We want a small bench centrifuge for molecular biology labs. People use it for a few seconds at a time to pull drops to the bottom of a tube, dozens of times a day. It has to take eight 1.5 or 2 mL tubes (10.8 mm body, 13 mm rim, up to 40 mm below the rim, 3 g full) or four strips of eight 0.2 mL tubes (6.0 mm body, 7 mm rim, 9 mm pitch). Changing from one to the other should need no tools and a 10 to 30 N pull. I want at least 2,000 x g at the tips of the big tubes and 1,000 at the small ones, with run-up and stop within 15 seconds each. Plan for 20,000 a year.

Bench space is tight: 170 mm wide, 190 deep and 135 high when shut, and under 600 g without the adapter. It runs from our standard 24 V, 20 W wall adapter with a 5.5 x 2.1 mm plug. It only runs shut, and power must be off before the front of the lid has risen 5 mm. One finger opens it, at 3 to 10 N so a sleeve doesn't, and the lid then goes to at least 90 degrees and stays there. Users need to see the tubes. If one breaks loose it must stay inside.

People will load it 0.1 g out of balance, and it mustn't walk along the bench. They'll also spill in it, wipe it with 70% ethanol and use it in a 5 °C cold room. Spills must not reach the motor or electrics. We're a lab equipment firm with our own assembly line, and we buy from moulders, foundries, machine shops, sheet metal and press shops, spring and rubber makers, and electronics assemblers.

**Design reasoning**

**What the speed does to everything else**

Eight 13 mm rims need a circle of about 6.5 / sin 22.5° = 17 mm radius. I put them at 21.5 mm, which leaves more than 3 mm between rims. Tubes that slope outward at 45 degrees then have their tips at 21.5 + 40 x 0.707 = 49.8 mm.

At 49 mm, 2,000 x g needs about 6,050 rpm. I choose 7,000 rpm: 1.118e-5 x 4.9 x 7,000² = 2,680 x g, and still 2,420 if the speed is 5% low. A 3 g tube then pulls with at most 0.003 x 733² x 0.049 = 79 N, as if all its mass lay at the tip. If it comes loose at 36 m/s it carries 1.9 J. A 0.1 g mismatch makes a 2.6 N force that turns 117 times a second, against a unit that weighs about 5 N.

**Sloping holes and two rotors**

Swing-out buckets would lay the tubes flat. With 2.5 mm bucket walls the pivots move out to 9 / sin 22.5° = 23.5 mm and the tips to 63.5 mm. The rotor would be about 27 mm wider and have eight moving buckets to keep in balance, while drops reach the bottom of a sloping tube too. Fixed sloping holes win.

One rotor for both tube types fails on room, because a strip of eight is about 70 mm long and crosses the ring of large tubes. So there are two rotors. The strip rotor is a flat middle with two wings at 40 degrees, each with two rows of eight 6.1 mm holes. The innermost tips run at about 30 mm, for 1,640 x g. Both rotors are glass-filled nylon, PA6-GF30, for stiffness under steady pull.

**A coupling that centres, drives and lets go**

A screw-down knob would hold a rotor well, but it needs a tool or patience at every change. Instead the rotor clicks on. Each job has its own surface:
- A 20 degree cone, 25 mm across at the seat, centres the rotor.
- A 16 mm square carries torque both ways. Its ramps turn a misaligned rotor into line.
- Two snap fingers reach 0.65 mm over the edge of the rotor's 15 mm bore and press it onto the cone.

The flat shoulder stays 0.1 mm clear, so the cone seats first. The hub is acetal, which bends and slides well, moulded round a brass bush. An M2.5 set screw in the bush bears on the flat of the motor shaft.

**Keeping the shake off the bench**

A motor screwed straight to the shell passes on the whole 2.6 N. I hang it from a bent steel plate on four hollow silicone grommets of 3.5 N/mm each. With about 0.2 kg afloat, the vertical resonance is √(14,000 / 0.2) / 2π = 42 Hz, well under 117. Rocking, which a sideways force excites, is higher, at an estimated 80 Hz, and can still pass on 1 / ((117 / 80)² - 1) = 0.88 of the shake. If the unit walks, the grommets must be softer. Silicone also stays soft in the cold room.

What floats needs a harmless stop. A cone-shaped cover is screwed to the motor and doesn't turn. Its rim rides 1.2 mm above the dish and lands there first when the drive sinks level, since the tube tips have about 2 mm. A hard tilt can use up that margin, so how far a lone tube tilts the drive has to be worked out, and the gap under the tips raised if they would touch.

**Where a spill goes**

The same cover roofs the motor. Under it, a collar round the motor opening stands 1.5 mm above the outer deck, so a full dish runs over outward. A raised lip round the shaft hole turns drips away. The slot for the lid's switch fin has a drip wall beside it and a drain in the base below. The circuit board is cut back from that line. Drops that enter at the latch slits fall inside the front wall, far from the board.

**A lid that is either latched or open**

The lid is clear polycarbonate, 2 mm thick. Acrylic is clearer but more brittle, and this lid may have to stop a flying tube. It turns on two 2 mm stainless pins. A torsion spring of 0.8 mm wire sits round each: 190,000 x 0.8⁴ / (10.8 x 3.5 x 15) = 137 N mm a turn, wound 103 degrees, gives 39 N mm each. The pair beats the lid's estimated 60 N mm of weight, so an unlatched lid can't lie there looking shut. It opens to 100 degrees and leans on its heel.

With the rear foot under the shell, an open lid pushed past its stop would tip the unit at about 1 N. So that foot stands 18 mm further back, on a tab of the base, which adds about 5 x 18 / 200 = 0.45 N at the lid's edge, 200 mm up. The tab is 36 mm wide and 1.7 thick where it passes under the housing. The unit's whole weight on it gives 5 x 8.2 / (36 x 1.7² / 6) = 2.4 MPa. The gain is little, so a label warns against leaning on the lid.

A separate catch with its own spring would work, but a slit tongue moulded in the housing does it with no added piece. The tongue is 22.2 mm wide and 0.9 thick, and its barb overlaps the lid's bead by 0.6 mm. At an estimated 2.5 N on the paddle it bears 2.5 x 15.7 / (22.2 x 0.9² / 6) = 13 MPa. The notch under the paddle stops it before it is overbent.

**Power, interlock and brake**

The board steps 24 V down to 12 V, sensed at the motor's plug, so a drop in the adapter or on the board doesn't shift the speed. A fin on the lid presses a sealed microswitch 16 mm from the hinge. Opening the lid or switching off puts 3.4 ohm across the motor. The estimated time constant is 1.7 s with a full tube rotor, so five of them take 8.5 s. Coasting down on air drag alone would leave the stop time to chance.

A typical regulator draws about 19 W in run-up, but one at the top of its spread could ask for 32 W for a few seconds, more than the adapter gives. So the board caps its input at 0.75 A, within 10%: at most 0.825 x 24 = 19.8 W.

A lone tube shakes the motor with up to 79 N, 30 times the 2.6 N of a 0.1 g mismatch. An accelerometer on the board cuts the motor at a level between the two. A timer cuts a run-up past 15 s, so a stalled motor doesn't stay on.

**How the pieces are made at 20,000 a year**

- Housing, base and cover: injection-moulded ABS with 2 to 2.3 mm main walls, draft and cored bosses. The same housing in aluminium would add about 150 g and break the mass limit.
- Lid: injection-moulded and polished, with slides for the pin holes and the latch bead.
- Rotors: straight-pull moulds whose halves meet inside each sloping hole.
- Hub: insert-moulded round the turned brass bush.
- Motor plate: stamped and bent from 1.2 mm galvanised steel.
- Lid springs: wound from 301 stainless. Feet: moulded nitrile rubber.
- Bought: motor, switches, jack, grommets, pins, washers, screws and the warning label, which isn't drawn in the model. The board comes assembled; its regulator, brake, input cap, accelerometer and timer aren't in the model yet.

**Order of assembly**

Plate, grommets and motor go together first and are screwed into the housing from below, with the lid switch. The cover goes on from above, then the hub to its stop, its set screw, and a rotor. The slack springs go up into the knuckles, the lid is set over them held open, and both pins are pressed in. Then come the rocker switch, the board with its jack, and the plugs, which have three different pitches so none fits the wrong header. The base, with its six feet pushed in, closes it with four screws. The label is stuck on last.

**Check against the brief**

The model that follows doesn't yet have the new place for fin and switch, the separate catch, the drip shield, the lid bolt or the cure for tipping named below, or the board's parts named above. Release waits for all of them.

- Tubes: 8 large or 32 small, seen through the clear lid, with rotors changed without tools. Met, with 11 mm holes for 10.8 mm bodies and 6.1 for 6.0, but whether a strip of eight drops in with 0.1 mm of play over 63 mm has to be tried in moulded rotors.
- 2,000 and 1,000 x g: met, at 2,680 and about 1,640.
- Size, 170 x 190 x 135 mm: met, at 153 x 180 x 121 mm including paddle and rear tab.
- Mass under 600 g: estimated 500 g, to be weighed. The lid bolt, the catch, the drip shield and any heavier base named below must fit in the 100 g left.
- Run-up and stop within 15 s: to be tested, the run-up with the input cap at its lowest, 0.675 x 24 = 16.2 W.
- Adapter, 20 W: not shown yet. The cap should hold it to 19.8 W, only 1% under, and has to be measured on the first boards. The jack takes the 5.5 x 2.1 mm plug.
- Power off by 5 mm: missed. The switch lets go after 0.6 mm at 16 mm from the hinge, which is 0.6 x 150 / 16 = 5.6 mm at the front for a lid pressed right down, and about 4.8 mm from where the latch holds it. Each 0.1 mm of hysteresis in the switch adds 0.9 mm to both. A shorter fin would leave only hundredths of a millimetre for moulding. Fin and switch, with their drip wall and drain, must move to about 45 mm from the hinge. There 0.6 mm of travel, 0.1 of hysteresis and 0.3 of tolerance make 1.0 x 150 / 45 = 3.3 mm; whether the switch then always closes has to be worked out from the tolerances.
- Paddle 3 to 10 N: missed, at an estimated 2.5 N. I kept it light to spare the ABS. The slit ends are the most loaded spot, at an estimated 27 MPa on the stop. Barb and bead may each be 0.2 mm out, and with only 0.2 mm of overlap left the paddle opens at 2.5 x 0.2 / 0.6 = 0.8 N. A tongue thick enough to cure that would overload the slit ends, so a separate catch must replace it after all, with a spring preloaded to about 5 N at the paddle, and pass a life test.
- Rotor pull 10 to 30 N: estimated 22 N, to be tested.
- Lid past 90 degrees and staying open: met, at 100.
- Dozens of runs a day: the life of motor brushes, switches and snap fingers isn't shown, and needs a cycle test.
- Walking at 0.1 g, holding a loose tube and cold-room running: to be tested. The light latch is the doubt with a loose tube.
- Spills kept from motor and electrics: missed at the slits for the lid springs, since a splash into the hollow knuckles could run down to the board, the jack and the rocker switch. A drip shield, put in after the springs, must cover all three. It has 5 mm of height between the springs' legs and the jack's pins. How it seals against the rear wall and where it drains have to be worked out, and the whole then needs a spill test.
- Wiping with 70% ethanol: to be tested on the lid and the latch. Strong solvents will craze the lid.

Hazards still to remove: there is no lid lock, so a user can open the lid on a rotor that is still slowing. A solenoid bolt must block the latch until the motor's voltage shows a stopped rotor; its mass and a release for power cuts have to be worked out. The level at which the accelerometer cuts the motor has to be set by trial. An open lid pushed past its stop still tips the unit at about 1 + 0.45 = 1.45 N, and the label only warns of it. A heavier base or a rear foot still further out has to be worked out within the brief's mass and depth.

design.py (build123d, millimetres) builds the pieces and their assembly, and ends with product, the parts list, where each made piece names the folder of its shop programs. Its other words: bodies: what moves as one, the first standing still; joins: how the copies of a body hold; joints: a tree, each at 0 in the pose drawn; after: joints that move first; holds_by: the pair that keeps a setting, or hand, or load; flexible: thin and springy; stops: copies that meet at the end of a range; loops: pins that close a linkage; followers: pushed along until they touch; springs: their two ends; cables: drawn only; order: each copy with the way it comes from, and how far; show: about six seconds of the product at work; comes_out: pulls right out; along: threaded on before the wire is fixed; beside: lies by the product; limbs: a latch, tab or flap that bends as part of its piece; yearly: how many are made in a year; spec: the ratings, loads, sizes and flows of such a product; tolerances: datums, sizes and fits that matter, by piece. Part 1 of 2:

FILE: design.py
import math
from functools import cache

from build123d import *


# Housing. The hinge is at -y, the latch at +y, the rotor turns about z.
WALL = 2.3
SKIRT_Z, LEDGE_Z, DISH_Z, DECK_Z = 10, 49.5, 53, 57
LEDGE_R, TAPER = 72, 6.5
CORNER_X, CORNER_Y, CORNER_R = 42, -76, 8.5
DISH_R, DISH_RIM_R, DECK_R, RISER_R = 48, 54, 66, 67.3
PANEL_HALF, PANEL_DRAFT = 33.5, 0.7
PANEL_T = 1.5  # thinner than the wall, so that the lid springs pass up behind it
PANEL_Z, ROCKER_X, JACK_X = 29.7, -12.5, 15
ROCKER_CUTOUT = (19.2, 13)  # for the 21 x 15 snap-in rocker
OPENING_R, COLLAR_R, COLLAR_Z = 21.5, 23, DECK_Z + 1.5  # the collar round the motor stands above the deck, so a full dish runs off outward
BOSS_D, PILOT_D, CLEAR_D = 6, 2.4, 3.3  # for 2.9 tapping screws

# Hinge and switch fin
HINGE_Y, HINGE_Z, KNUCKLE_R = -80.5, 53, 3.5
KNUCKLE_IN, KNUCKLE_OUT, KNUCKLE_CHEEK = 14, 33.3, 2.5
KNUCKLE_X = (KNUCKLE_IN + KNUCKLE_OUT) / 2
PIN_D, PIN_L, PIN_X = 2, 36, 9.5
PIN_SEAT_D, PIN_KNURL_D, PIN_BORE_D = 1.98, 2.2, 2.25  # the lid turns free; the knurl, which bites in the housing, is drawn plain
PLAY, OPEN = 0.3, 100
FIN_X, FIN_T, FIN_R = 35.2, 2, 13.3
FIN_TOE_Y, FIN_TOE_Z = HINGE_Y + 16, 46.5  # where the fin presses the lid switch

# Lid springs, one in each knuckle. Together they give 80 N mm against the shut lid's 60, so it stays down only when latched.
SPRING_WIRE, SPRING_R, SPRING_LEG, SPRING_DIP = 0.8, 1.75, 9.5, 4
SPRING_COILS, SPRING_PITCH, SPRING_FREE = 15, 0.82, OPEN + 3
SPRING_WRAP = 360 * SPRING_COILS + 90 + SPRING_DIP - PANEL_DRAFT
SPRING_L = SPRING_PITCH * SPRING_WRAP / 360
SPRING_LEGS = [(side * KNUCKLE_X + SPRING_L / 2, 0) for side in (-1, 1)]
SPRING_Y, SPRING_Z = HINGE_Y + 0.2, HINGE_Z - 0.25  # its legs push the coil against the pin

# Latch
NOTCH_HALF, NOTCH_FLARE = 12.3, 16
TONGUE_HALF, TONGUE_Y, TONGUE_TOP_Y, TONGUE_T, SLIT_Z = 11.1, 66.5, 65, 0.9, 55.9
RELIEF_Y, RELIEF_HALF, RELIEF_Z = 55, 13, DECK_Z - 1.7  # the deck is a little thinner behind the tongue and bends with it
TONGUE_FILLET = 0.8  # at the deck and at the barb
PADDLE_Y, PADDLE_Z, PADDLE_T, PADDLE_GAP = 82.5, 43.3, 2, 1.45
NOTCH_Z = PADDLE_Z - PADDLE_T - PADDLE_GAP  # the notch's floor is the paddle's stop
CATCH_HALF, CATCH_Z, BEAD_Y = 8, 45.5, 69.4  # the bead lies under the lid's rim, so the wall above it stays even
BARB_Y = BEAD_Y + 0.6  # the paddle draws it back 1
BEAD_Z = CATCH_Z - 0.7  # the bead's top leaves room for the barb, which dips as it swings back
LATCH_SWING = 6.5  # the tongue curves until the paddle meets the notch; this turn about its root moves the barb as far

# Lid
LID_WALL, LID_TOP, DOME_R, DOME_LEAN = 2, 121, 67.7, 16
RIM_Z, TAIL_Z, TAIL_LEAN = LEDGE_Z + PLAY, HINGE_Z + KNUCKLE_R, 12
PAD_R, PAD_H, PAD_TOP, LIP_Z, LIP_T = 16.2, 1.2, 68.2, 44.1, 1.8
REST_ANGLE = 31

# Base and feet
FOOT_H, FOOT_D, FOOT_TIP_D, FOOT_NECK_D = 8, 11.5, 9.5, 5
TAB_HALF, TAB_END, TAB_ROOT = 18, -97, -76  # the tab carries the rear foot out behind the housing, against tipping by the open lid
FEET = [(0, 67.5), (0, -91), *[(x, y) for x in (-56, 56) for y in (-35, 35)]]
TOWERS, TOWER_Z = [(-52, -48), (52, -48), (-38, 46), (38, 46)], 39

# Motor, its plate and its soft mounts
MOTOR_D, MOTOR_L, MOTOR_Z, MOTOR_BOSS_D = 29, 42, 60, 10
MOTOR_HOLES = [tuple(place.position)[:2] for place in PolarLocations(9.5, 4, 45)]  # two hold the plate, two the cover
SHAFT_D, SHAFT_L, SHAFT_FLAT, FLAT_L, MOTOR_TAB_Y = 3.175, 23, 1.2, 16, 11
PLATE_T, PLATE_W, PLATE_BEND_R, LEG_X = 1.2, 20, 1.2, 16
EAR_FROM, EAR_TO, EAR_W, EAR_R = 25, 41, 40, 3
MOUNT_X, MOUNT_Y = 34, 13
MOUNTS = [(x, y) for x in (-MOUNT_X, MOUNT_X) for y in (-MOUNT_Y, MOUNT_Y)]
GROMMET_D, GROMMET_NECK_D, GROMMET_H, GROMMET_WALL, SQUEEZE = 13, 9, 10, 0.8, 0.3
WASHER_D, WASHER_T = 12, 1
MOUNT_Z = DISH_Z - WALL - GROMMET_H + 2 * SQUEEZE
EAR_Z = MOUNT_Z - SQUEEZE + (GROMMET_H - PLATE_T) / 2

# Motor cover; it rides on the motor, so the hub can't meet it, and its rim is the drive's stop on the dish
COVER_GAP, COVER_R, COVER_TOP_R, COVER_H, COVER_WALL = 1.2, 29.5, 21.8, 12, 2
COVER_Z = DISH_Z + COVER_GAP
COVER_HOLE_R, COVER_LIP, COVER_RING_R = 2.2, 0.5, 13.6

# Hub and rotors; their heights count from the seat
SEAT_Z = 75.5
SEAT_R, SEAT_T, SEAT_CONE, SEAT_GAP = 12.5, 3, 20, 0.1  # a ring under each rotor centres on the hub's cone
RING_R, RING_H, ROOT_DROP = 15, 2.5, 5.5
SQUARE, SOCKET_H, BOSS_W, BOSS_H, BORE_D = 16, 4, 20.4, 6, 15
POST_H, POST_FLAT = 10.5, 4.5
FINGER_W, FINGER_IN, FINGER_H, FINGER_BARB = 6, 5.8, 9, 0.65
FINGER_NIP = 0.15  # the barbs press the rotor onto its seat
BUSH_D, BUSH_L, BUSH_DROP, BUSH_BORE, BUSH_ROOT_R, BUSH_BREAK = 5, 15.5, 8, 3.2, 0.4, 0.2
BUSH_HEAD_D, BUSH_HEAD_L, SET_D, SET_L, SET_Z = 9, BUSH_DROP - SEAT_T, 2.5, 3, 2.2  # the set screw bears on the shaft's flat
STRIP_L, STRIP_T, STRIP_FOLD, WING_W, WING_ANGLE = 74, 2.3, 12, 20, 40
STRIP_HOLE_D, STRIP_MOUTH_D, STRIP_LEAD, STRIP_PITCH, STRIP_ROW = 6.1, 6.4, 0.5, 9, 5.5  # 0.2 mL PCR tubes, in strips of 8
ROTOR_POSE = -23.5
TUBE_HOLE_D, TUBE_LEAD, TUBE_R, TUBE_H, TUBES = 11, 0.5, 21.5, 9.5, 8  # 1.5 and 2 mL tubes, at 45 degrees
BOWL_T, CREST_R, CREST_H, BRIM_R, BRIM_H = 2.5, 32.5, 18.5, 45, 3
SPARE_AT = (-55, 135, RING_H)

# Board; it hangs under the deck with its parts downward, cut back from the fin's slot
BOARD_W, BOARD_L, BOARD_T, BOARD_R, BOARD_NOTCH = 46, 59, 1.6, 3, (-5, -5)
BOARD_X, BOARD_Y = 23, -51.5
BOARD_HOLES = [(-1, -21.5), (18, 24.5), (-18.5, 24.5)]
ROCKER_PLUG, MOTOR_PLUG, SWITCH_PLUG = (18.5, -7), (-10, 24.5), (19.5, 6)
ROCKER_PITCH, MOTOR_PITCH, SWITCH_PITCH = 2.5, 3.96, 2  # three sizes of plug, so that none fits another's header
JACK_W, JACK_H, JACK_L, JACK_Y = 9, 11, 14.4, -84.5
JACK_REACH, JACK_BLADES = 13.7, [(0, 0, 0), (0, -6, 0), (4.7, -3, 90)]
JACK_PAD = (BOARD_X - JACK_X, JACK_Y - BOARD_Y + JACK_REACH)
BOARD_Z = PANEL_Z + JACK_H / 2 + BOARD_T
BOARD_POSTS = [(BOARD_X - x, BOARD_Y + y) for x, y in BOARD_HOLES]

# Switches; the lid's lies in a cradle under the fin, on a screw and washer
SWITCH_L, SWITCH_W, SWITCH_H, SWITCH_LEADS = 13.3, 5.3, 7, (-5, 0)
PLUNGER_D, PLUNGER_X, PLUNGER_PROUD, PLUNGER_TRAVEL = 1.7, 4, 1, 1.4  # the switch closes after 0.8 and bottoms at 2.1
SWITCH_X, SWITCH_Z = FIN_X + PLUNGER_X, FIN_TOE_Z - PLUNGER_PROUD - SWITCH_H
SWITCH_SCREW, CRADLE_T = (SWITCH_X + 2.3, FIN_TOE_Y - 6.6), 1.4
ROCKER_SWING, ROCKER_TABS = 22, (0, 7)

# In the rocker switch a sprung plunger crosses the fulcrum of a see-saw blade, and snaps rocker and blade to either side
TRUNNION_D, TRUNNION_L = 2, 11.8
ROCKER_UNDER, STEM_D, STEM_Z, STEM_BORE_D, STEM_BORE_Z = -2.5, 4.2, -6.8, 2.5, 1.9
WELL_Z, FULCRUM_Z, CONTACT_X, CONTACT_D = -10, -8.4, 3.6, 1.6
BLADE_L, BLADE_W, BLADE_T, BLADE_GROOVE, BLADE_TILT = 9, 5.6, 0.5, 0.2, 14
CLICK_D, CLICK_L, CLICK_TRAVEL = 2.4, 5, 0.5
COIL_WIRE, COIL_D, COIL_TURNS, COIL_FREE, COIL_RATE = 0.35, 2.3, 8, 7.2, 2.6
CLICK_LEAN = math.radians(ROCKER_SWING / 2 + BLADE_TILT)  # of the plunger on the blade, at either end
COIL_Z = CLICK_L - CLICK_D / 2 + (FULCRUM_Z * math.cos(math.radians(BLADE_TILT)) + BLADE_T - BLADE_GROOVE + CLICK_D / 2) / math.cos(CLICK_LEAN)
FORK_W, FORK_H, PEG_D, PEG_Z = 2.8, 4.4, 1, FULCRUM_Z * math.sin(math.radians(BLADE_TILT)) / math.sin(CLICK_LEAN)

UP = (Align.CENTER, Align.CENTER, Align.MIN)
DOWN = (Align.CENTER, Align.CENTER, Align.MAX)


def tan(degrees):
    return math.tan(math.radians(degrees))


def outline(points):
    """A face through (u, v) or (u, v, corner radius)."""
    with BuildSketch() as sketch:
        with BuildLine():
            Polyline([p[:2] for p in points], close=True)
        make_face()
        for u, v, radius in (p for p in points if len(p) == 3):
            fillet(sketch.vertices().sort_by_distance((u, v, 0))[0], radius)
    return sketch.face()


def mirrored(half):
    """The corners of a symmetric outline, from its right half."""
    return half + [(-p[0], *p[1:]) for p in reversed(half)]


def turned(points):
    """A body of revolution about z through (r, z)."""
    with BuildPart() as body:
        with BuildSketch(Plane.XZ):
            add(outline(points))
        revolve(axis=Axis.Z)
    return body.part


def drawn(face, plane, start, end, draft=0):
    """A prism of this face along the plane's normal, narrowing from start to end."""
    with BuildPart() as body:
        extrude(face, abs(end - start), taper=draft)
        if (body.part.center().Z > 0) != (end > start):
            mirror(about=Plane.XY, mode=Mode.REPLACE)
    return plane.offset(start) * body.part


def rectangle(u0, u1, v0, v1, radius=None):
    return outline([(u, v, radius) if radius else (u, v) for u, v in ((u0, v0), (u1, v0), (u1, v1), (u0, v1))])


def plan(front_r, corner_r, corner_y=CORNER_Y):
    """Round in front, with tangent flanks that run back to two round corners."""
    angle = math.atan2(corner_y, CORNER_X) + math.acos((front_r - corner_r) / math.hypot(CORNER_X, corner_y))
    normal = Vector(math.cos(angle), math.sin(angle))
    flank_from, flank_to = normal * front_r, Vector(CORNER_X, corner_y) + normal * corner_r
    with BuildSketch() as sketch:
        with BuildLine():
            Line(flank_from, flank_to)
            RadiusArc(flank_to, (CORNER_X, corner_y - corner_r), corner_r)
            mirror(about=Plane.YZ)
            ThreePointArc(flank_from, (0, front_r), (-flank_from.X, flank_from.Y))
            Line((-CORNER_X, corner_y - corner_r), (CORNER_X, corner_y - corner_r))
        make_face()
    return sketch.face()


def panel_y(z):
    return HINGE_Y - KNUCKLE_R - (HINGE_Z - z) * tan(PANEL_DRAFT)


def skirt(inset, bottom, top):
    """The tapered body with its sunk rear panel, inset from the outside."""
    grow = (LEDGE_Z - bottom) * tan(TAPER) - inset
    half, rear = PANEL_HALF + 0.7 * inset, panel_y(top) + inset * PANEL_T / WALL
    with BuildPart() as body:
        add(drawn(plan(LEDGE_R + grow, CORNER_R + grow), Plane.XY, bottom, top, TAPER))
        if not inset:
            fillet(body.edges().group_by(Axis.Z)[-1], 0.4)
        add(drawn(outline(mirrored([(half, rear), (half + 4, rear - 10)])), Plane.XY, top, bottom, PANEL_DRAFT), mode=Mode.SUBTRACT)
    return body.part


def knuckle_band(grow, level, draft):
    """The width of one housing knuckle, grown by so much at this level."""
    grow += (level - 46) * tan(draft)
    return drawn(rectangle(KNUCKLE_IN - grow, KNUCKLE_OUT + grow, -130, -50), Plane.XY, 46, 60, draft)


@cache
def housing_body(inset):
    """Skirt and dished deck as one solid; inset by WALL it is the room inside."""
    ledge = LEDGE_Z - inset
    with BuildPart() as body:
        add(skirt(inset, SKIRT_Z - inset, ledge))
        add(turned([(0, ledge - 1), (RISER_R + 1, ledge - 1), (RISER_R + 1, ledge), (RISER_R - 0.85 * inset, ledge, 0.6), (DECK_R - 0.85 * inset, DECK_Z - inset, 1.5 - 0.4 * inset),
                    (DISH_RIM_R + 0.3 * inset, DECK_Z - inset, 2), (DISH_R + 0.3 * inset, DISH_Z - inset, 2), (0, DISH_Z - inset)]))
    return body.part


def knuckle_pockets():
    """Cores out each knuckle's platform, and the room for its spring."""
    front, top = HINGE_Y + KNUCKLE_R - 0.9, TAIL_Z - 1.3
    with BuildPart() as pockets:
        add(drawn(outline([(panel_y(46) + PANEL_T, 46), (-55, 46), (-55.2, HINGE_Z - WALL), (front + 0.05, HINGE_Z - WALL), (front - 0.05, top, 2.2), (panel_y(top) + PANEL_T, top, 2.2)]), Plane.YZ, 0, 40))
        add(knuckle_band(-KNUCKLE_CHEEK, 46, 1), mode=Mode.INTERSECT)
        mirror(about=Plane.YZ)
    return pockets.part


def latch_slits():
    """Two round-ended slits free the tongue."""
    r = (NOTCH_HALF - TONGUE_HALF) / 2 - 0.02
    with BuildPart() as slits:
        add(drawn(outline([(TONGUE_HALF, NOTCH_Z), (NOTCH_HALF, NOTCH_Z), (NOTCH_HALF, SLIT_Z, r), (TONGUE_HALF, SLIT_Z, r)]), Plane.XZ, -100, -60))
        mirror(about=Plane.YZ)
    return slits.part


def latch_notch():
    """The notch for paddle and lip, and the room for the tongue."""
    with BuildPart() as notch:
        add(drawn(outline(mirrored([(NOTCH_HALF, NOTCH_Z), (NOTCH_HALF, LIP_Z), (NOTCH_FLARE + 0.8, LEDGE_Z + 1)])), Plane.XZ, -100, -60))
        add(turned([(0, 30), (RISER_R + 0.3, 30), (RISER_R + 0.3, DECK_Z), (0, DECK_Z)]), mode=Mode.SUBTRACT)
        add([latch_slits(), drawn(rectangle(-TONGUE_HALF, TONGUE_HALF, NOTCH_Z, SLIT_Z - 1.4), Plane.XZ, -100, -60)])
    return notch.part


def latch_relief():
    under, thin = DECK_Z - WALL, RELIEF_Z
    with BuildPart() as relief:
        add(turned([(RELIEF_Y - 0.5, under - 0.5), (DECK_R - 1.7, under - 0.5), (DECK_R - 1.8, thin, 0.5), (RELIEF_Y + 1.5, thin)]))
        add(drawn(outline(mirrored([(RELIEF_HALF + 3, under - 1), (RELIEF_HALF, thin + 0.1)])), Plane.XZ, -100, 0), mode=Mode.INTERSECT)
    return relief.part


def fin_slot():
    return drawn(rectangle(FIN_X - FIN_T / 2 - 0.6, FIN_X + FIN_T / 2 + 0.6, HINGE_Y, FIN_TOE_Y + 2.5), Plane.XY, SWITCH_Z, LEDGE_Z + 0.1, 0.6)


def switch_cradle():
    """Walls and two shoulders for the lid switch. One wall runs on beside the fin's slot, and leads drips past the board."""
    x0, x1, y0, y1 = SWITCH_X - SWITCH_L / 2 - 0.15, SWITCH_X + SWITCH_L / 2 + 0.15, FIN_TOE_Y - SWITCH_W / 2 - 0.15, FIN_TOE_Y + SWITCH_W / 2 + 0.15
    t, ceiling, rear = CRADLE_T, LEDGE_Z - WALL, HINGE_Y - 2.8
    with BuildPart() as cradle:
        add(drawn(outline([(x0 - t, rear), (x0 + 0.1, rear), (x0 + 0.1, y0 - t), (x1 + t, y0 - t), (x1 + t, y1 + t), (x0 - t, y1 + t)]), Plane.XY, ceiling + 0.5, SWITCH_Z + 1, 0.6))
        with Locations(SWITCH_SCREW):
            add(boss(BOSS_D, SWITCH_Z, ceiling + 0.8, ceiling + 0.4))
        add(drawn(rectangle(x0, x1, y0, y1), Plane.XY, SWITCH_Z, SWITCH_Z + SWITCH_H, 0.6), mode=Mode.SUBTRACT)
        add(drawn(rectangle(FIN_X, x1 - 1.3, y0 + 0.2, y1 - 0.2), Plane.XY, SWITCH_Z, ceiling + 1, 0.6), mode=Mode.SUBTRACT)
    return cradle.part


def rear_windows():
    with BuildPart() as windows:
        with BuildSketch(Plane.XZ.offset(-panel_y(PANEL_Z) - PANEL_T - 0.5)):
            with Locations((ROCKER_X, PANEL_Z)):
                Rectangle(*ROCKER_CUTOUT)
            with Locations((JACK_X, PANEL_Z)):
                Rectangle(JACK_W + 0.5, JACK_H + 0.5)
        extrude(amount=40)
    return windows.part


def pin_hole(diameter, start, end):
    with BuildPart() as hole:
        with BuildSketch(Plane.YZ.offset(start)):
            with Locations((HINGE_Y, HINGE_Z)):
                Circle(diameter / 2)
        extrude(amount=end - start)
    return hole.part


def boss(diameter, end, root, floor):
    """A screw boss that hangs from root down to end, cored up to floor."""
    return turned([(PILOT_D / 2 + 0.3, end), (diameter / 2, end), (diameter / 2 + (root - end) * tan(0.6), root), (0, root),
                   (0, floor), (PILOT_D / 2 - (floor - end) * tan(0.55), floor), (PILOT_D / 2, end + 0.5)])


@cache
def make_housing():
    under_dish, root_half, root_y = DISH_Z - WALL, (TONGUE_HALF + NOTCH_HALF) / 2, TONGUE_TOP_Y - 4
    with BuildPart() as knuckle:
        front = HINGE_Y + KNUCKLE_R
        add(drawn(outline([(panel_y(48), 48), (-55, 48), (-55, HINGE_Z), (front, HINGE_Z), (front - 0.1, TAIL_Z, 3.2), (panel_y(TAIL_Z), TAIL_Z, 3.2)]), Plane.YZ, 0, 40))
        add(knuckle_band(0, LEDGE_Z, 1), mode=Mode.INTERSECT)
        with Locations((KNUCKLE_X, HINGE_Y, TAIL_Z)):
            Box(13, 2, 0.8, mode=Mode.SUBTRACT)
        mirror(about=Plane.YZ)
        with Locations(SPRING_LEGS):  # slits in which the springs' legs swing
            add(drawn(rectangle(-0.75, 0.75, HINGE_Y - 2.4, front + 1), Plane.XY, TAIL_Z + 0.1, HINGE_Z + 0.6, 1), mode=Mode.SUBTRACT)
    with BuildPart() as tongue:  # flat, thin down to the barb and stiff below, so that the paddle swings the barb
        t, knee = TONGUE_T, CATCH_Z + 1.5
        add(drawn(outline([(TONGUE_Y - t + 0.1, PADDLE_Z - PADDLE_T, 1), (PADDLE_Y, PADDLE_Z - PADDLE_T + 0.2, 0.6), (PADDLE_Y, PADDLE_Z - 0.2, 0.6), (TONGUE_Y + 0.6, PADDLE_Z, 0.6),
                           (TONGUE_Y + 0.6, CATCH_Z), (TONGUE_Y, knee), (TONGUE_TOP_Y, DECK_Z, 1.6), (root_y, DECK_Z), (root_y, RELIEF_Z),
                           (TONGUE_TOP_Y - t + 0.25, RELIEF_Z, TONGUE_FILLET), (TONGUE_Y - t, knee)]), Plane.YZ, -root_half, root_half))
        add(drawn(outline(mirrored([(NOTCH_HALF, 55), (NOTCH_HALF, 68), (TONGUE_HALF - 0.1, 69), (TONGUE_HALF - 1, PADDLE_Y + 0.2, 5)])), Plane.XY, 40, 60), mode=Mode.INTERSECT)
        add(drawn(outline([(TONGUE_Y - 0.2, CATCH_Z - 0.6), (BARB_Y, CATCH_Z + 0.2), (BARB_Y, CATCH_Z + 0.5), (BARB_Y - 1.2, CATCH_Z + 2), (TONGUE_Y - 0.4, CATCH_Z + 2.2)]), Plane.YZ, -CATCH_HALF, CATCH_HALF))
        fillet(tongue.edges().filter_by(Axis.X).sort_by_distance((0, TONGUE_Y, CATCH_Z + 2.2))[0], TONGUE_FILLET)
        add(latch_slits(), mode=Mode.SUBTRACT)
    with BuildPart() as housing:
        add(housing_body(0))
        add(knuckle.part)
        add(turned([(0, DISH_Z - 1), (COLLAR_R + 0.15, DISH_Z - 1), (COLLAR_R, COLLAR_Z), (0, COLLAR_Z)]))
        add([housing_body(WALL), knuckle_pockets(), latch_notch(), latch_relief(), rear_windows()], mode=Mode.SUBTRACT)
        add(turned([(0, under_dish - 1), (OPENING_R + 0.15, under_dish - 1), (OPENING_R, COLLAR_Z), (0, COLLAR_Z)]), mode=Mode.SUBTRACT)
        add(drawn(rectangle(-root_half, root_half, root_y + 0.5, DECK_R + 2), Plane.XY, LEDGE_Z, DECK_Z), mode=Mode.SUBTRACT)
        add([tongue.part, switch_cradle()])
        add([fin_slot(), pin_hole(PIN_SEAT_D, -KNUCKLE_OUT - 1, KNUCKLE_OUT + 1)], mode=Mode.SUBTRACT)
        with Locations(MOUNTS):
            add(boss(BOSS_D, MOUNT_Z, under_dish + 0.5, under_dish))
        with Locations(BOARD_POSTS):
            add(boss(BOSS_D, BOARD_Z, under_dish + 1, under_dish - 0.2))
        for places, ceiling in ((TOWERS[:2], LEDGE_Z - WALL), (TOWERS[2:], DECK_Z - WALL)):
            with Locations(places):
                add(boss(BOSS_D, TOWER_Z, ceiling + 0.5, ceiling - 0.1))
    return housing.part


def spring_legs():
    """Where each leg leaves the coil, and its way: down the rear panel, and forward under the lid's tail."""
    down, forward = Vector(0, 0, -1).rotate(Axis.X, -PANEL_DRAFT), Vector(0, 1, 0).rotate(Axis.X, -SPRING_DIP)
    centre, half = Vector(0, SPRING_Y, SPRING_Z), Vector(SPRING_L / 2, 0, 0)
    return [(centre - half + down.rotate(Axis.X, -90) * SPRING_R, down), (centre + half + forward.rotate(Axis.X, 90) * SPRING_R, forward)]


def make_lid_spring():
    """As it sits under the shut lid; the close coils are drawn as a plain ring."""
    with BuildPart() as spring:
        with BuildSketch(Plane.YZ), Locations((SPRING_Y, SPRING_Z)):
            Circle(SPRING_R + SPRING_PITCH / 2)
            Circle(SPRING_R - SPRING_PITCH / 2, mode=Mode.SUBTRACT)
        extrude(amount=(SPRING_L + SPRING_PITCH) / 2, both=True)
        for root, way in spring_legs():
            with BuildSketch(Plane(root, z_dir=way)):
                Circle(SPRING_WIRE / 2)
            extrude(amount=SPRING_LEG)
    return spring.part


SPRING_TIPS = [root + way * SPRING_LEG for root, way in spring_legs()]


def dome_r(inset, z):
    return (DOME_R - inset) / math.cos(math.radians(DOME_LEAN)) + (LID_TOP - DOME_R - z) * tan(DOME_LEAN)


@cache
def dome(inset, bottom):
    """A sphere on a tangent cone, inset from the lid's outside."""
    radius, centre = DOME_R - inset, Vector(0, LID_TOP - DOME_R)
    tangent = centre + Vector(radius, 0).rotate(Axis.Z, DOME_LEAN)
    with BuildPart() as body:
        with BuildSketch(Plane.XZ):
            with BuildLine():
                CenterArc(centre, radius, DOME_LEAN, 90 - DOME_LEAN)
                Polyline((0, LID_TOP - inset), (0, bottom), (dome_r(inset, bottom), bottom), tangent)
            make_face()
        revolve(axis=Axis.Z)
    return body.part.rotate(Axis.Z, 180)


def tail(inset, bottom):
    """The flat tail behind the dome, inset from the lid's outside."""
    grow = (RIM_Z - bottom) * tan(TAIL_LEAN) - inset
    with BuildPart() as body:
        add(drawn(plan(LEDGE_R - 1 + grow, CORNER_R - 0.3 + grow, CORNER_Y - 1.5), Plane.XY, bottom, TAIL_Z - inset, TAIL_LEAN))
        fillet(body.edges().group_by(Axis.Z)[-1], 1.8 - 0.6 * inset)
        add(drawn(rectangle(-90, 90, -100, -10), Plane.XY, 40, 60), mode=Mode.INTERSECT)
    return body.part


def knuckle_gaps():
    """Where the housing's knuckles and their platforms stand in the lid."""
    edge, under = HINGE_Y + KNUCKLE_R + 2 * PLAY, HINGE_Z + 2 * PLAY
    tip_y, tip_z, slope = SPRING_TIPS[1].Y, SPRING_TIPS[1].Z + SPRING_WIRE / 2, tan(SPRING_DIP + 2)
    with BuildPart() as gaps:
        add(drawn(outline([(-125, 47), (-52, 47), (-52, under), (edge, under), (edge - 0.2, TAIL_Z + 0.5), (-125, TAIL_Z + 0.5)]), Plane.YZ, 0, 40))
        add(knuckle_band(PLAY, TAIL_Z, 3), mode=Mode.INTERSECT)  # the play counts at the top, which turns past the knuckle's foot
        fillet(gaps.edges().filter_by_position(Axis.Y, edge - 0.15, edge - 0.05).filter_by(lambda e: e.length < 5), 0.8)
        mirror(about=Plane.YZ)
        with Locations(SPRING_LEGS):  # sloping grooves, in which the springs' tips bear
            add(drawn(outline([(edge - 1, HINGE_Z), (tip_y + (tip_z - HINGE_Z) / slope, HINGE_Z), (edge - 1, tip_z + (tip_y - edge + 1) * slope)]), Plane.YZ, -1.2, 1.2))
    return gaps.part


def lip_outline():
    return outline(mirrored([(NOTCH_HALF - 0.6, LIP_Z), (NOTCH_FLARE - 0.2, RIM_Z)]))


@cache
def make_lid():
    bar, under = KNUCKLE_R - PLAY, TAIL_Z - LID_WALL
    inner_r, pad_r = dome_r(LID_WALL, RIM_Z), dome_r(-PAD_H, RIM_Z)
    lip_r = pad_r - LIP_T
    heel = [tuple(Vector(HINGE_Y, HINGE_Z) + Vector(-back, -KNUCKLE_R).rotate(Axis.Z, -OPEN))[:2] for back in (3.2, 1.9)]  # lies flat on the ledge when the lid is open
    with BuildPart() as room:
        add(tail(LID_WALL, RIM_Z - 1))
        add(turned([(0, RIM_Z - 2), (dome_r(0, RIM_Z) - 0.35, RIM_Z - 2), (dome_r(0, RIM_Z) - 0.2, TAIL_Z), (0, TAIL_Z)]), mode=Mode.SUBTRACT)
        add(drawn(rectangle(-60, 60, -90, HINGE_Y + bar), Plane.XY, TAIL_Z, RIM_Z - 2, 1), mode=Mode.SUBTRACT)
        for side in (-1, 1):
            cheeks = sorted(side * x for x in (PIN_X, FIN_X + FIN_T / 2 + 0.2))
            add(drawn(rectangle(*cheeks, -90, -50), Plane.XY, TAIL_Z, RIM_Z - 2, 1), mode=Mode.SUBTRACT)
    with BuildPart() as pad:
        add(dome(-PAD_H, RIM_Z))
        add(drawn(outline(mirrored([(PAD_R + 0.3, LIP_Z), (PAD_R, PAD_TOP, PAD_R - 0.5)])), Plane.XZ, -80, -50), mode=Mode.INTERSECT)
        fillet(pad.edges().filter_by(lambda e: e.center().Z > RIM_Z + 0.5 and e.bounding_box().min.Y > 60), PAD_H - 0.2)
    with BuildPart() as lip:
        add(turned([(lip_r + 0.1, LIP_Z), (pad_r + 0.1, LIP_Z), (pad_r, RIM_Z), (lip_r, RIM_Z)]))
        add(drawn(lip_outline(), Plane.XZ, -80, -60), mode=Mode.INTERSECT)
    bead = outline([(lip_r + 0.3, LIP_Z), (lip_r + 0.3, BEAD_Z + 0.4), (BEAD_Y, BEAD_Z), (BEAD_Y, LIP_Z + 0.5), (BEAD_Y + 0.6, LIP_Z)])
    with BuildPart() as fin:
        toe = Vector(math.sqrt(FIN_R**2 - (HINGE_Z - FIN_TOE_Z) ** 2) + HINGE_Y, FIN_TOE_Z)
        tip = Vector(HINGE_Y, HINGE_Z) + Vector(0, -FIN_R).rotate(Axis.Z, 9)
        with BuildSketch(Plane.YZ.offset(FIN_X)):
            with BuildLine():
                RadiusArc(tip, toe, -FIN_R)
                Polyline(toe, (FIN_TOE_Y + 1, FIN_TOE_Z), (FIN_TOE_Y + 1.6, RIM_Z + 0.5), (HINGE_Y + 0.8, RIM_Z + 0.5), tip)
            make_face()
        extrude(amount=FIN_T, both=True)
        add(drawn(rectangle(FIN_X - FIN_T / 2, FIN_X + FIN_T / 2, -90, -50), Plane.XY, RIM_Z + 1, 35, 0.6), mode=Mode.INTERSECT)
    with BuildPart() as lid:
        add(tail(0, RIM_Z))
        add(drawn(outline([(HINGE_Y - bar, RIM_Z, bar - 0.05), (0, RIM_Z), (0, TAIL_Z + 0.2), *heel, (HINGE_Y - bar, HINGE_Z)]), Plane.YZ, -80, 80), mode=Mode.INTERSECT)
        add([dome(0, RIM_Z), pad.part])
        add([dome(LID_WALL, RIM_Z - 1), room.part, knuckle_gaps()], mode=Mode.SUBTRACT)
        add([lip.part, fin.part, drawn(bead, Plane.YZ, -CATCH_HALF, CATCH_HALF)])
        with PolarLocations(inner_r, 2, 90 - REST_ANGLE, 4 * REST_ANGLE):
            add(drawn(rectangle(-0.9, 0.6, -0.7, 0.7), Plane.XY, RIM_Z + 3.5, LEDGE_Z, 1))
        for x0, x1 in ((-45.8, -FIN_X - 2), (0.2 - PIN_X, PIN_X - 0.2), (FIN_X + 2, 45.8)):
            add(drawn(rectangle(x0, x1, HINGE_Y - 1.3, HINGE_Y + 1.3), Plane.XY, RIM_Z - 1, under - 0.2, 1), mode=Mode.SUBTRACT)
        add(pin_hole(PIN_BORE_D, -60, 60), mode=Mode.SUBTRACT)
    return lid.part


@cache
def make_base():
    top, inset = FOOT_H + WALL, WALL + PLAY
    with BuildPart() as base:
        add(skirt(inset, FOOT_H, top + 3))
        with BuildSketch(Plane.XY.offset(top)):
            add(Pos(0, 0, -top - 3) * base.faces().sort_by(Axis.Z)[-1])
            offset(amount=-1.4, kind=Kind.INTERSECTION)
        extrude(amount=3, mode=Mode.SUBTRACT)
        # The rear foot's tab passes under the housing's edge, and is as thick as the floor at the foot
        add(drawn(rectangle(-TAB_HALF, TAB_HALF, TAB_END, TAB_ROOT, 6), Plane.XY, FOOT_H, SKIRT_Z - PLAY, 0.6))
        with Locations(FEET[1]):
            add(turned([(0, FOOT_H + 1), (5, FOOT_H + 1), (4.9, top), (0, top)]))
        # Ribs, vents and the drain under the fin's slot
        add(turned([(29.3, top), (30.7, top), (30.6, top + 3), (29.4, top + 3)]))
        with PolarLocations(0, 4, 0):
            add(drawn(outline([(-0.7, top), (0.7, top), (0.6, top + 3), (-0.6, top + 3)]), Plane.YZ, 30, 61))
        with BuildSketch(Plane.XY.offset(FOOT_H)):
            with GridLocations(6, 0, 7, 1):
                SlotOverall(30, 2.5, rotation=90)
            with Locations((FIN_X, FIN_TOE_Y - 5)):
                SlotOverall(22, 6, rotation=90)
            with Locations(FEET):
                Circle(FOOT_NECK_D / 2)
        extrude(amount=WALL, mode=Mode.SUBTRACT)
        with Locations(TOWERS):
            add(turned([(0, top), (5.4, top), (4.9, TOWER_Z), (0, TOWER_Z)]))
            add(turned([(0, FOOT_H), (3.7, FOOT_H), (3.3, TOWER_Z - WALL), (CLEAR_D / 2, TOWER_Z - WALL), (CLEAR_D / 2, TOWER_Z), (0, TOWER_Z)]), mode=Mode.SUBTRACT)
    return base.part


def make_foot():
    neck, top = FOOT_NECK_D / 2, FOOT_H + WALL
    with BuildPart() as foot:
        add(turned([(2, 0), (FOOT_TIP_D / 2, 0, 1), (FOOT_D / 2, FOOT_H), (neck, FOOT_H), (neck, top), (neck + 0.8, top), (neck + 0.8, top + 0.5),
                    (neck - 0.7, top + 3), (0, top + 3), (0, FOOT_H - 2), (1.8, FOOT_H - 2, 0.8)]))  # head and hollow
    return foot.part


@cache
def make_motor_cover():
    under, seat, ring = COVER_H - COVER_WALL, MOTOR_Z + PLATE_T - COVER_Z, COVER_RING_R
    with BuildPart() as cover:
        add(turned([(COVER_R - 2.4, 0), (COVER_R, 0), (COVER_R - 0.1, 1.3, 0.6), (COVER_R - 1.3, 1.6), (COVER_TOP_R, COVER_H, 1.5), (COVER_HOLE_R + 2, COVER_H),
                    (COVER_HOLE_R + 1.5, COVER_H + COVER_LIP), (COVER_HOLE_R, COVER_H + COVER_LIP), (COVER_HOLE_R + 0.05, under),
                    (ring - 0.7, under), (ring - 0.6, seat), (ring + 0.6, seat), (ring + 0.7, under), (COVER_TOP_R - 1.1, under, 0.6)]))
        with Locations(MOTOR_HOLES[1::2]):
            add(turned([(0, seat), (4, seat), (4.1, under), (0, under)]))
            add(turned([(0, seat), (CLEAR_D / 2 + 0.1, seat), (CLEAR_D / 2, COVER_H), (0, COVER_H)]), mode=Mode.SUBTRACT)
    return cover.part


def make_motor_plate():
    """A hat of sheet; z = 0 is the face that the motor bears on."""
    t, r, ear = PLATE_T, PLATE_BEND_R, EAR_Z - MOTOR_Z
    corners = [(EAR_FROM, PLATE_W / 2, 1.5), (EAR_FROM, EAR_W / 2, EAR_R), (EAR_TO, EAR_W / 2, EAR_R)]
    with BuildPart() as plate:
        with BuildSketch(Plane.XZ):
            add(outline(mirrored([(LEG_X, 0, r), (LEG_X, ear, r + t), (EAR_TO, ear), (EAR_TO, ear + t), (LEG_X + t, ear + t, r), (LEG_X + t, t, r + t)])))
        extrude(amount=EAR_W / 2, both=True)
        with BuildSketch():
            add(outline(mirrored(corners + [(x, -y, radius) for x, y, radius in reversed(corners)])))
            Circle(MOTOR_BOSS_D / 2 + 0.1, mode=Mode.SUBTRACT)
            with Locations(MOTOR_HOLES):
                Circle(CLEAR_D / 2, mode=Mode.SUBTRACT)
            with Locations(MOUNTS):
                Circle(GROMMET_NECK_D / 2, mode=Mode.SUBTRACT)
        extrude(amount=30, both=True, mode=Mode.INTERSECT)
    return plate.part


def hub_finger():
    """One snap finger on its root, toward +y: 40 degrees to press a rotor on, 55 to pull it off."""
    tip = BORE_D / 2  # the barb has the bore's curve, so that it bears evenly when bent in
    r, catch = tip - FINGER_BARB, BOSS_H - FINGER_NIP + FINGER_BARB * tan(35)
    with BuildPart() as blade:
        add(drawn(outline([(POST_FLAT - 1, -ROOT_DROP), (10, -ROOT_DROP), (10, FINGER_H), (FINGER_IN + 0.1, FINGER_H), (FINGER_IN - 0.05, -SEAT_T, 0.5), (POST_FLAT - 1, -SEAT_T)]),
                  Plane.YZ, -FINGER_W, FINGER_W))
        add(drawn(rectangle(-FINGER_W / 2, FINGER_W / 2, 0, 12), Plane.XY, -ROOT_DROP, POST_H, 0.6), mode=Mode.INTERSECT)
        add(drawn(rectangle(-10, 10, 2.5, 5.5), Plane.XY, -ROOT_DROP, -SEAT_T))
    with BuildPart() as finger:
        with Locations((0, FINGER_BARB)):
            add(turned([(0, -ROOT_DROP), (r - 0.2, -ROOT_DROP), (r - 0.1, BOSS_H - FINGER_NIP - 0.1 * tan(35)), (tip, catch), (tip, catch + 0.6),
                        (tip - 1, catch + 0.6 + tan(50)), (r - 0.5, FINGER_H), (0, FINGER_H)]))
        add(blade.part, mode=Mode.INTERSECT)
    return finger.part


def hub_pocket():
    """Cores out square and post from below, beside the bush."""
    return drawn(rectangle(BUSH_HEAD_D / 2 + 0.1, BORE_D / 2 - 1.3, -2.2, 2.2, 0.5), Plane.XY, -SEAT_T, BOSS_H, 0.6)


def seat_r(z):
    return SEAT_R - z * tan(SEAT_CONE)


def bush_outside():
    r, head = BUSH_D / 2, BUSH_HEAD_D / 2
    return turned([(0, 0), (head, 0), (head, BUSH_HEAD_L), (r, BUSH_HEAD_L, BUSH_ROOT_R), (r, BUSH_L - BUSH_BREAK), (r - BUSH_BREAK, BUSH_L), (0, BUSH_L)])


@cache
def make_hub():
    post_r, half, ramp = BORE_D / 2 - 0.1, SQUARE / 2, 1.7
    with BuildPart() as hub:
        add(drawn(rectangle(-half, half, -half, half, 1.5), Plane.XY, -SEAT_GAP, SOCKET_H - PLAY, 0.6))
        top = hub.faces().sort_by(Axis.Z)[-1]
        chamfer(top.edges(), ramp * tan(35), ramp, reference=top)  # ramps that turn a rotor into line
        add(turned([(0, -SEAT_T), (seat_r(-SEAT_T), -SEAT_T), (seat_r(-SEAT_GAP), -SEAT_GAP, 0.6), (post_r + 0.05, -SEAT_GAP),
                    (post_r - 0.02, BOSS_H + 0.8), (post_r - 1.9, POST_H, 0.6), (0, POST_H)]))
        with PolarLocations(0, 2):
            add(drawn(rectangle(-FINGER_W / 2 - 1.8, FINGER_W / 2 + 1.8, POST_FLAT - 0.1, 10), Plane.XY, POST_H + 0.5, -SEAT_T, 0.6), mode=Mode.SUBTRACT)
            add(drawn(rectangle(-post_r, post_r, POST_FLAT - 0.1, 9.8), Plane.XY, POST_H + 0.5, SOCKET_H - PLAY, 0.6), mode=Mode.SUBTRACT)
            add(hub_finger())
            add(hub_pocket(), mode=Mode.SUBTRACT)
        add(turned([(1, POST_H), (1.2, POST_H - 0.3), (2, POST_H - 0.3), (2.3, POST_H)]), mode=Mode.SUBTRACT)
        with Locations((0, 0, -BUSH_DROP)):
            add(bush_outside(), mode=Mode.SUBTRACT)
    return hub.part


def make_hub_bush():
    """Reamed to slide on the shaft, whose end stops in the hub; the knurl on its stem is drawn plain."""
    with BuildPart() as bush:
        add(bush_outside())
        Cylinder(BUSH_BORE / 2, BUSH_L, align=UP, mode=Mode.SUBTRACT)
        with Locations(Location((0, 0, SET_Z), (0, 90, 0))):
            Cylinder(SET_D / 2, BUSH_HEAD_D, align=UP, mode=Mode.SUBTRACT)
    return bush.part


def rotor_boss():
    return drawn(rectangle(-BOSS_W / 2, BOSS_W / 2, -BOSS_W / 2, BOSS_W / 2, 3.5), Plane.XY, 1, BOSS_H, 2)


def rotor_ring():
    return turned([(seat_r(0), 0), (seat_r(-RING_H), -RING_H, 0.4), (RING_R - 0.1, -RING_H), (RING_R, 2), (SEAT_R, 2)])


def rotor_socket():
    """The square that takes the hub's drive, with its lead-in, and the bore that its fingers catch on."""
    half, lead = SQUARE / 2 + 0.2, 0.5
    with BuildPart() as socket:
        add(drawn(rectangle(-half, half, -half, half, 1.5), Plane.XY, 0, SOCKET_H, 1))
        add(drawn(rectangle(-half - lead, half + lead, -half - lead, half + lead, 1.5 + lead), Plane.XY, 0, 1.2, 30))
        add(turned([(0, SOCKET_H), (BORE_D / 2 + lead, SOCKET_H), (BORE_D / 2, SOCKET_H + 0.6), (BORE_D / 2, BOSS_H), (0, BOSS_H)]))
    return socket.part


def wing_plane():
    """The upper face of the wing toward +y, from its fold."""
    return Plane((0, STRIP_FOLD, STRIP_T), x_dir=(1, 0, 0), z_dir=Vector(0, 0, 1).rotate(Axis.X, WING_ANGLE))


@cache
def make_strip_rotor():
    knee = STRIP_T * tan(WING_ANGLE / 2)
    with BuildPart() as rotor:
        with BuildSketch(wing_plane()):
            add(outline(mirrored([(STRIP_L / 2, -knee), (STRIP_L / 2, WING_W, 4)])))
        extrude(amount=-STRIP_T)
        with Locations(wing_plane().location * Pos(0, STRIP_ROW + STRIP_PITCH / 2)), GridLocations(STRIP_PITCH, STRIP_PITCH, 8, 2):
            add(turned([(0, 0), (STRIP_MOUTH_D / 2, 0), (STRIP_HOLE_D / 2, -STRIP_LEAD), (STRIP_HOLE_D / 2, -STRIP_T), (0, -STRIP_T)]), mode=Mode.SUBTRACT)
        mirror(about=Plane.XZ)
        add(drawn(outline(mirrored([(STRIP_FOLD + knee, 0), (STRIP_FOLD, STRIP_T)])), Plane.YZ, -STRIP_L / 2, STRIP_L / 2))
        add([rotor_boss(), rotor_ring()])
        fillet(rotor.edges().filter_by_position(Axis.Z, BOSS_H, BOSS_H).filter_by(lambda e: abs(e.center().Y) < BOSS_W / 2), 0.8)
        add(rotor_socket(), mode=Mode.SUBTRACT)
        with Locations((0, 0, STRIP_T)), GridLocations(2 * BOSS_W - 12, 0, 2, 1):
            Hole(1.3, 0.3)
    return rotor.part


def tube_places():
    """The seat of each tube's rim; z is the tube's axis."""
    return [place * Location((0, 0, TUBE_H), (0, -45, 0)) for place in PolarLocations(TUBE_R, TUBES, 180 / TUBES).local_locations]

@cache
def make_tube_rotor():
    face = TUBE_R - TUBE_H  # the 45 degree bowl is r = face + z, its underside r = back + z
    back = face + BOWL_T * math.sqrt(2)
    r = TUBE_HOLE_D / 2
    ring_in, ring_out, crotch = 33.5, 35.5, 14.2  # a ring under the skirt, on which each tube leans at speed
    with BuildPart() as rotor:
        add(turned([(0, 0), (back, 0), (back + crotch, crotch), (ring_in - 2.5, crotch), (ring_in - 0.1, 11), (ring_in, BRIM_H), (ring_out, BRIM_H), (ring_out + 0.1, 9.5, 0.5),
                    (BRIM_R - 2, BRIM_H), (BRIM_R, BRIM_H), (BRIM_R, BRIM_H + 1.3, 0.8), (CREST_R + 0.6, 15.3), (CREST_R, 15.5), (CREST_R - 0.4, CREST_H, 1.2), (face + CREST_H, CREST_H, 1), (face + BOWL_T, BOWL_T, 1), (0, BOWL_T)]))
        add([rotor_boss(), rotor_ring()])
        add(rotor_socket(), mode=Mode.SUBTRACT)
        with Locations(tube_places()):
            add(turned([(0, 1), (r + 2.4, 1), (r + 1.2, -0.1), (r + TUBE_LEAD, -0.1), (r, -0.1 - TUBE_LEAD), (r, -22), (0, -22)]), mode=Mode.SUBTRACT)
    return rotor.part


def board_outline():
    w, h, (x, y) = BOARD_W / 2, BOARD_L / 2, BOARD_NOTCH
    return outline([(w, -h, BOARD_R), (w, h, BOARD_R), (-w, h, BOARD_R), (-w, y, BOARD_R), (x, y, 1), (x, -h, BOARD_R)])


def make_board():
    with BuildPart() as board:
        with BuildSketch():
            add(board_outline())
            with Locations(BOARD_HOLES):
                Circle(1.6, mode=Mode.SUBTRACT)
            for x, y, turn in JACK_BLADES:
                with Locations((JACK_PAD[0] + x, JACK_PAD[1] + y)):
                    SlotOverall(3, 1, rotation=turn, mode=Mode.SUBTRACT)
        extrude(amount=BOARD_T)
    return board.part


# Bought parts


def make_motor():
    with BuildPart() as motor:
        add(turned([(SHAFT_D / 2 + 0.02, 2.5), (MOTOR_BOSS_D / 2, 2.5), (MOTOR_BOSS_D / 2, 0), (MOTOR_D / 2, 0, 1), (MOTOR_D / 2, -MOTOR_L),
                    (MOTOR_BOSS_D / 2, -MOTOR_L), (MOTOR_BOSS_D / 2, -MOTOR_L - 2.5), (SHAFT_D / 2 + 0.02, -MOTOR_L - 2.5)]))
        with Locations(MOTOR_HOLES):
            Cylinder(1.5, 6, align=DOWN, mode=Mode.SUBTRACT)
        with Locations((0, 0, -MOTOR_L)), GridLocations(0, 2 * MOTOR_TAB_Y, 1, 2):
            Box(2.8, 0.5, 4, align=DOWN)
    return motor.part


def make_motor_shaft():
    with BuildPart() as shaft:
        with Locations((0, 0, SHAFT_L)):
            Cylinder(SHAFT_D / 2, SHAFT_L + MOTOR_L + 3, align=DOWN)
        chamfer(shaft.edges().filter_by(GeomType.CIRCLE), 0.3)
        add(drawn(rectangle(SHAFT_FLAT, SHAFT_D, -SHAFT_D, SHAFT_D), Plane.XY, SHAFT_L - FLAT_L, SHAFT_L), mode=Mode.SUBTRACT)
    return shaft.part


def make_grommet():
    """Two hollow cushions and a neck, at its free height. They put the motor's rocking at 80 Hz or less; it runs at 117."""
    bore, neck, r, t, groove = BOSS_D / 2, GROMMET_NECK_D / 2, GROMMET_D / 2, GROMMET_WALL, (GROMMET_H - PLATE_T) / 2
    half = [(neck - t, groove - t), (r - t, groove - t), (r - t, 2.5), (bore + 0.6, 1.5), (bore, 1.5), (bore, 0), (bore + 1, 0), (bore + 1, 0.8), (r, 2), (r, groove), (neck, groove)]
    return turned(half + [(x, GROMMET_H - z) for x, z in reversed(half)])


def make_washer():
    return turned([(1.6, 0), (WASHER_D / 2, 0), (WASHER_D / 2, WASHER_T), (1.6, WASHER_T)])


def make_screw(d, length, tip_d, tip_l):
    with BuildPart() as screw:
        add(turned([(0, -length), (tip_d / 2, -length), (d / 2, tip_l - length), (d / 2, 0), (2.75, 0), (2.75, 1.2), (1.7, 2.4), (0, 2.4)]))
        with Locations((0, 0, 2.4)):
            Box(3, 0.7, 1.4, align=DOWN, mode=Mode.SUBTRACT)
            Box(0.7, 3, 1.4, align=DOWN, mode=Mode.SUBTRACT)
    return screw.part


def make_set_screw():
    with BuildPart() as screw:
        add(turned([(0, -SET_L), (SET_D / 2 - 0.3, -SET_L), (SET_D / 2, 0.3 - SET_L), (SET_D / 2, 0), (0, 0)]))
        with BuildSketch():
            RegularPolygon(0.65, 6, major_radius=False)
        extrude(amount=-1.2, mode=Mode.SUBTRACT)
    return screw.part


def make_hinge_pin():
    with BuildPart() as pin:
        Cylinder(PIN_D / 2, PIN_L, align=UP)
        chamfer(pin.edges().filter_by(GeomType.CIRCLE), 0.2)
    return pin.part


def make_rocker_switch():
    """Its panel face is z = 0, its body below; the terminals and the fixed contact are drawn in one with it."""
    ledge = [tuple(Vector(x, ROCKER_UNDER).rotate(Axis.Z, -ROCKER_SWING / 2))[:2] for x in (6.2, 7.5)]  # the rocker's stop
    with BuildPart() as switch:
        Box(21, 15, 2, align=UP)
        chamfer(switch.edges().group_by(Axis.Z)[-1], 0.5)
        Box(19, 12.8, 11, align=DOWN)
        add(drawn(outline(mirrored([(ledge[0][0], WELL_Z), *ledge, (7.8, ledge[1][1]), (7.8, 2)])), Plane.XZ, -5.2, 5.2), mode=Mode.SUBTRACT)
        Cylinder(TRUNNION_D / 2 + 0.03, TRUNNION_L + 0.2, rotation=(90, 0, 0), mode=Mode.SUBTRACT)  # these seats hold the rocker in against its spring
        # The middle terminal ends in a knife edge; the blade lands on the outer terminal's contact at +x, or on a rest at -x
        add(drawn(outline([*mirrored([(0.4, FULCRUM_Z - 0.8), (0.4, WELL_Z)]), (0, FULCRUM_Z)]), Plane.XZ, -2.4, 2.4))
        with PolarLocations(0, 2), Locations(ON_FULCRUM * Pos(-CONTACT_X, 0, -BLADE_GROOVE)):
            Cylinder(CONTACT_D / 2, 1, align=DOWN)
        with Locations([(x, 0, -11) for x in ROCKER_TABS]):
            Box(0.8, 4.8, 6, align=DOWN)
        with PolarLocations(0, 2):
            add(drawn(outline([(9.4, -PANEL_T - 0.1), (10.1, -PANEL_T - 0.1), (9.4, -7)]), Plane.XZ, -3, 3))
    return switch.part


def make_rocker():
    """It pivots about y; drawn level."""
    with BuildPart() as rocker:
        with BuildSketch(Plane.XZ):
            with BuildLine():
                ThreePointArc((-6.6, 3.8), (0, 2.9), (6.6, 3.8))
                RadiusArc((6.6, 3.8), (7.2, ROCKER_UNDER), 7.6)
                Line((7.2, ROCKER_UNDER), (-7.2, ROCKER_UNDER))
                RadiusArc((-7.2, ROCKER_UNDER), (-6.6, 3.8), 7.6)
            make_face()
        extrude(amount=5, both=True)
        Cylinder(TRUNNION_D / 2, TRUNNION_L, rotation=(90, 0, 0))
        with Locations((0, 0, PEG_Z)):  # two pegs in the blade's forks pull a stuck contact open
            Cylinder(PEG_D / 2, BLADE_W + 0.6, rotation=(90, 0, 0))
        with Locations((0, 0, STEM_Z)):  # the stem guides plunger and spring
            Cylinder(STEM_D / 2, ROCKER_UNDER - STEM_Z, align=UP)
            Cylinder(STEM_BORE_D / 2, STEM_BORE_Z - STEM_Z, align=UP, mode=Mode.SUBTRACT)
    return rocker.part


def make_rocker_spring():
    """At its fitted length; the coils are drawn as a plain tube."""
    r, length = COIL_D / 2, STEM_BORE_Z - COIL_Z
    return turned([(r - COIL_WIRE, 0), (r, 0), (r, length), (r - COIL_WIRE, length)])


def make_rocker_plunger():
    """Ball-nosed and greased; the spring bears on z = 0."""
    with BuildPart() as plunger:
        Cylinder(CLICK_D / 2, CLICK_L - CLICK_D / 2, align=DOWN)
        with Locations((0, 0, CLICK_D / 2 - CLICK_L)):
            Sphere(CLICK_D / 2)
    return plunger.part


def make_contact_blade():
    """It rocks about y, on the root of a groove in its underside; a fork is bent up at each side."""
    groove = BLADE_GROOVE * tan(50)
    with BuildPart() as blade:
        with BuildSketch(Plane.XZ):
            add(outline([*mirrored([(groove, -BLADE_GROOVE), (BLADE_L / 2, -BLADE_GROOVE), (BLADE_L / 2, BLADE_T - BLADE_GROOVE)]), (0, 0)]))
        extrude(amount=BLADE_W / 2)
        with BuildSketch(Plane.XZ.offset(BLADE_W / 2)):
            add(rectangle(-FORK_W / 2, FORK_W / 2, 0, FORK_H))
            with Locations((0, FORK_H)):
                SlotOverall(3, PEG_D + 0.1, rotation=90, mode=Mode.SUBTRACT)
        extrude(amount=-BLADE_T)
        mirror(about=Plane.XZ)
    return blade.part


def make_jack():
    """For a 5.5 x 2.1 barrel plug; its face is z = 0."""
    with BuildPart() as jack:
        Box(JACK_W, JACK_H, JACK_L, align=DOWN)
        for x, y, turn in JACK_BLADES:
            with Locations((-x, JACK_H / 2 + 1, -JACK_REACH - y)):
                Box(2.2, 4, 0.5, rotation=(0, turn, 0))
        add(turned([(0, 0), (3.6, 0), (3.2, -0.4), (3.2, -10), (0, -10)]), mode=Mode.SUBTRACT)
    return jack.part


def make_jack_pin():
    return turned([(0, -10), (1, -10), (1, -1.5, 0.9), (0, -1.5)])


def make_lid_switch():
    with BuildPart() as switch:
        Box(SWITCH_L, SWITCH_W, SWITCH_H, align=UP)
        with Locations((-PLUNGER_X, 0, SWITCH_H)):
            Cylinder(PLUNGER_D / 2 + 0.05, 6, align=DOWN, mode=Mode.SUBTRACT)
    return switch.part


def make_plunger():
    """Drawn pressed; its top is z = 0."""
    return turned([(0, -6), (PLUNGER_D / 2, -6), (PLUNGER_D / 2, 0, 0.6), (0, 0)])


SPIN = Location((0, 0, SEAT_Z), (0, 0, ROTOR_POSE))
ON_PANEL = Location((ROCKER_X, panel_y(PANEL_Z), PANEL_Z), (90 - PANEL_DRAFT, 0, 0))
ON_ROCKER = ON_PANEL * Rot(0, ROCKER_SWING / 2, 0)
ON_FULCRUM = Location((0, 0, FULCRUM_Z), (0, -BLADE_TILT, 0))
ON_BLADE = ON_PANEL * ON_FULCRUM
ON_BOARD = Location((BOARD_X, BOARD_Y, BOARD_Z), (0, 180, 0))
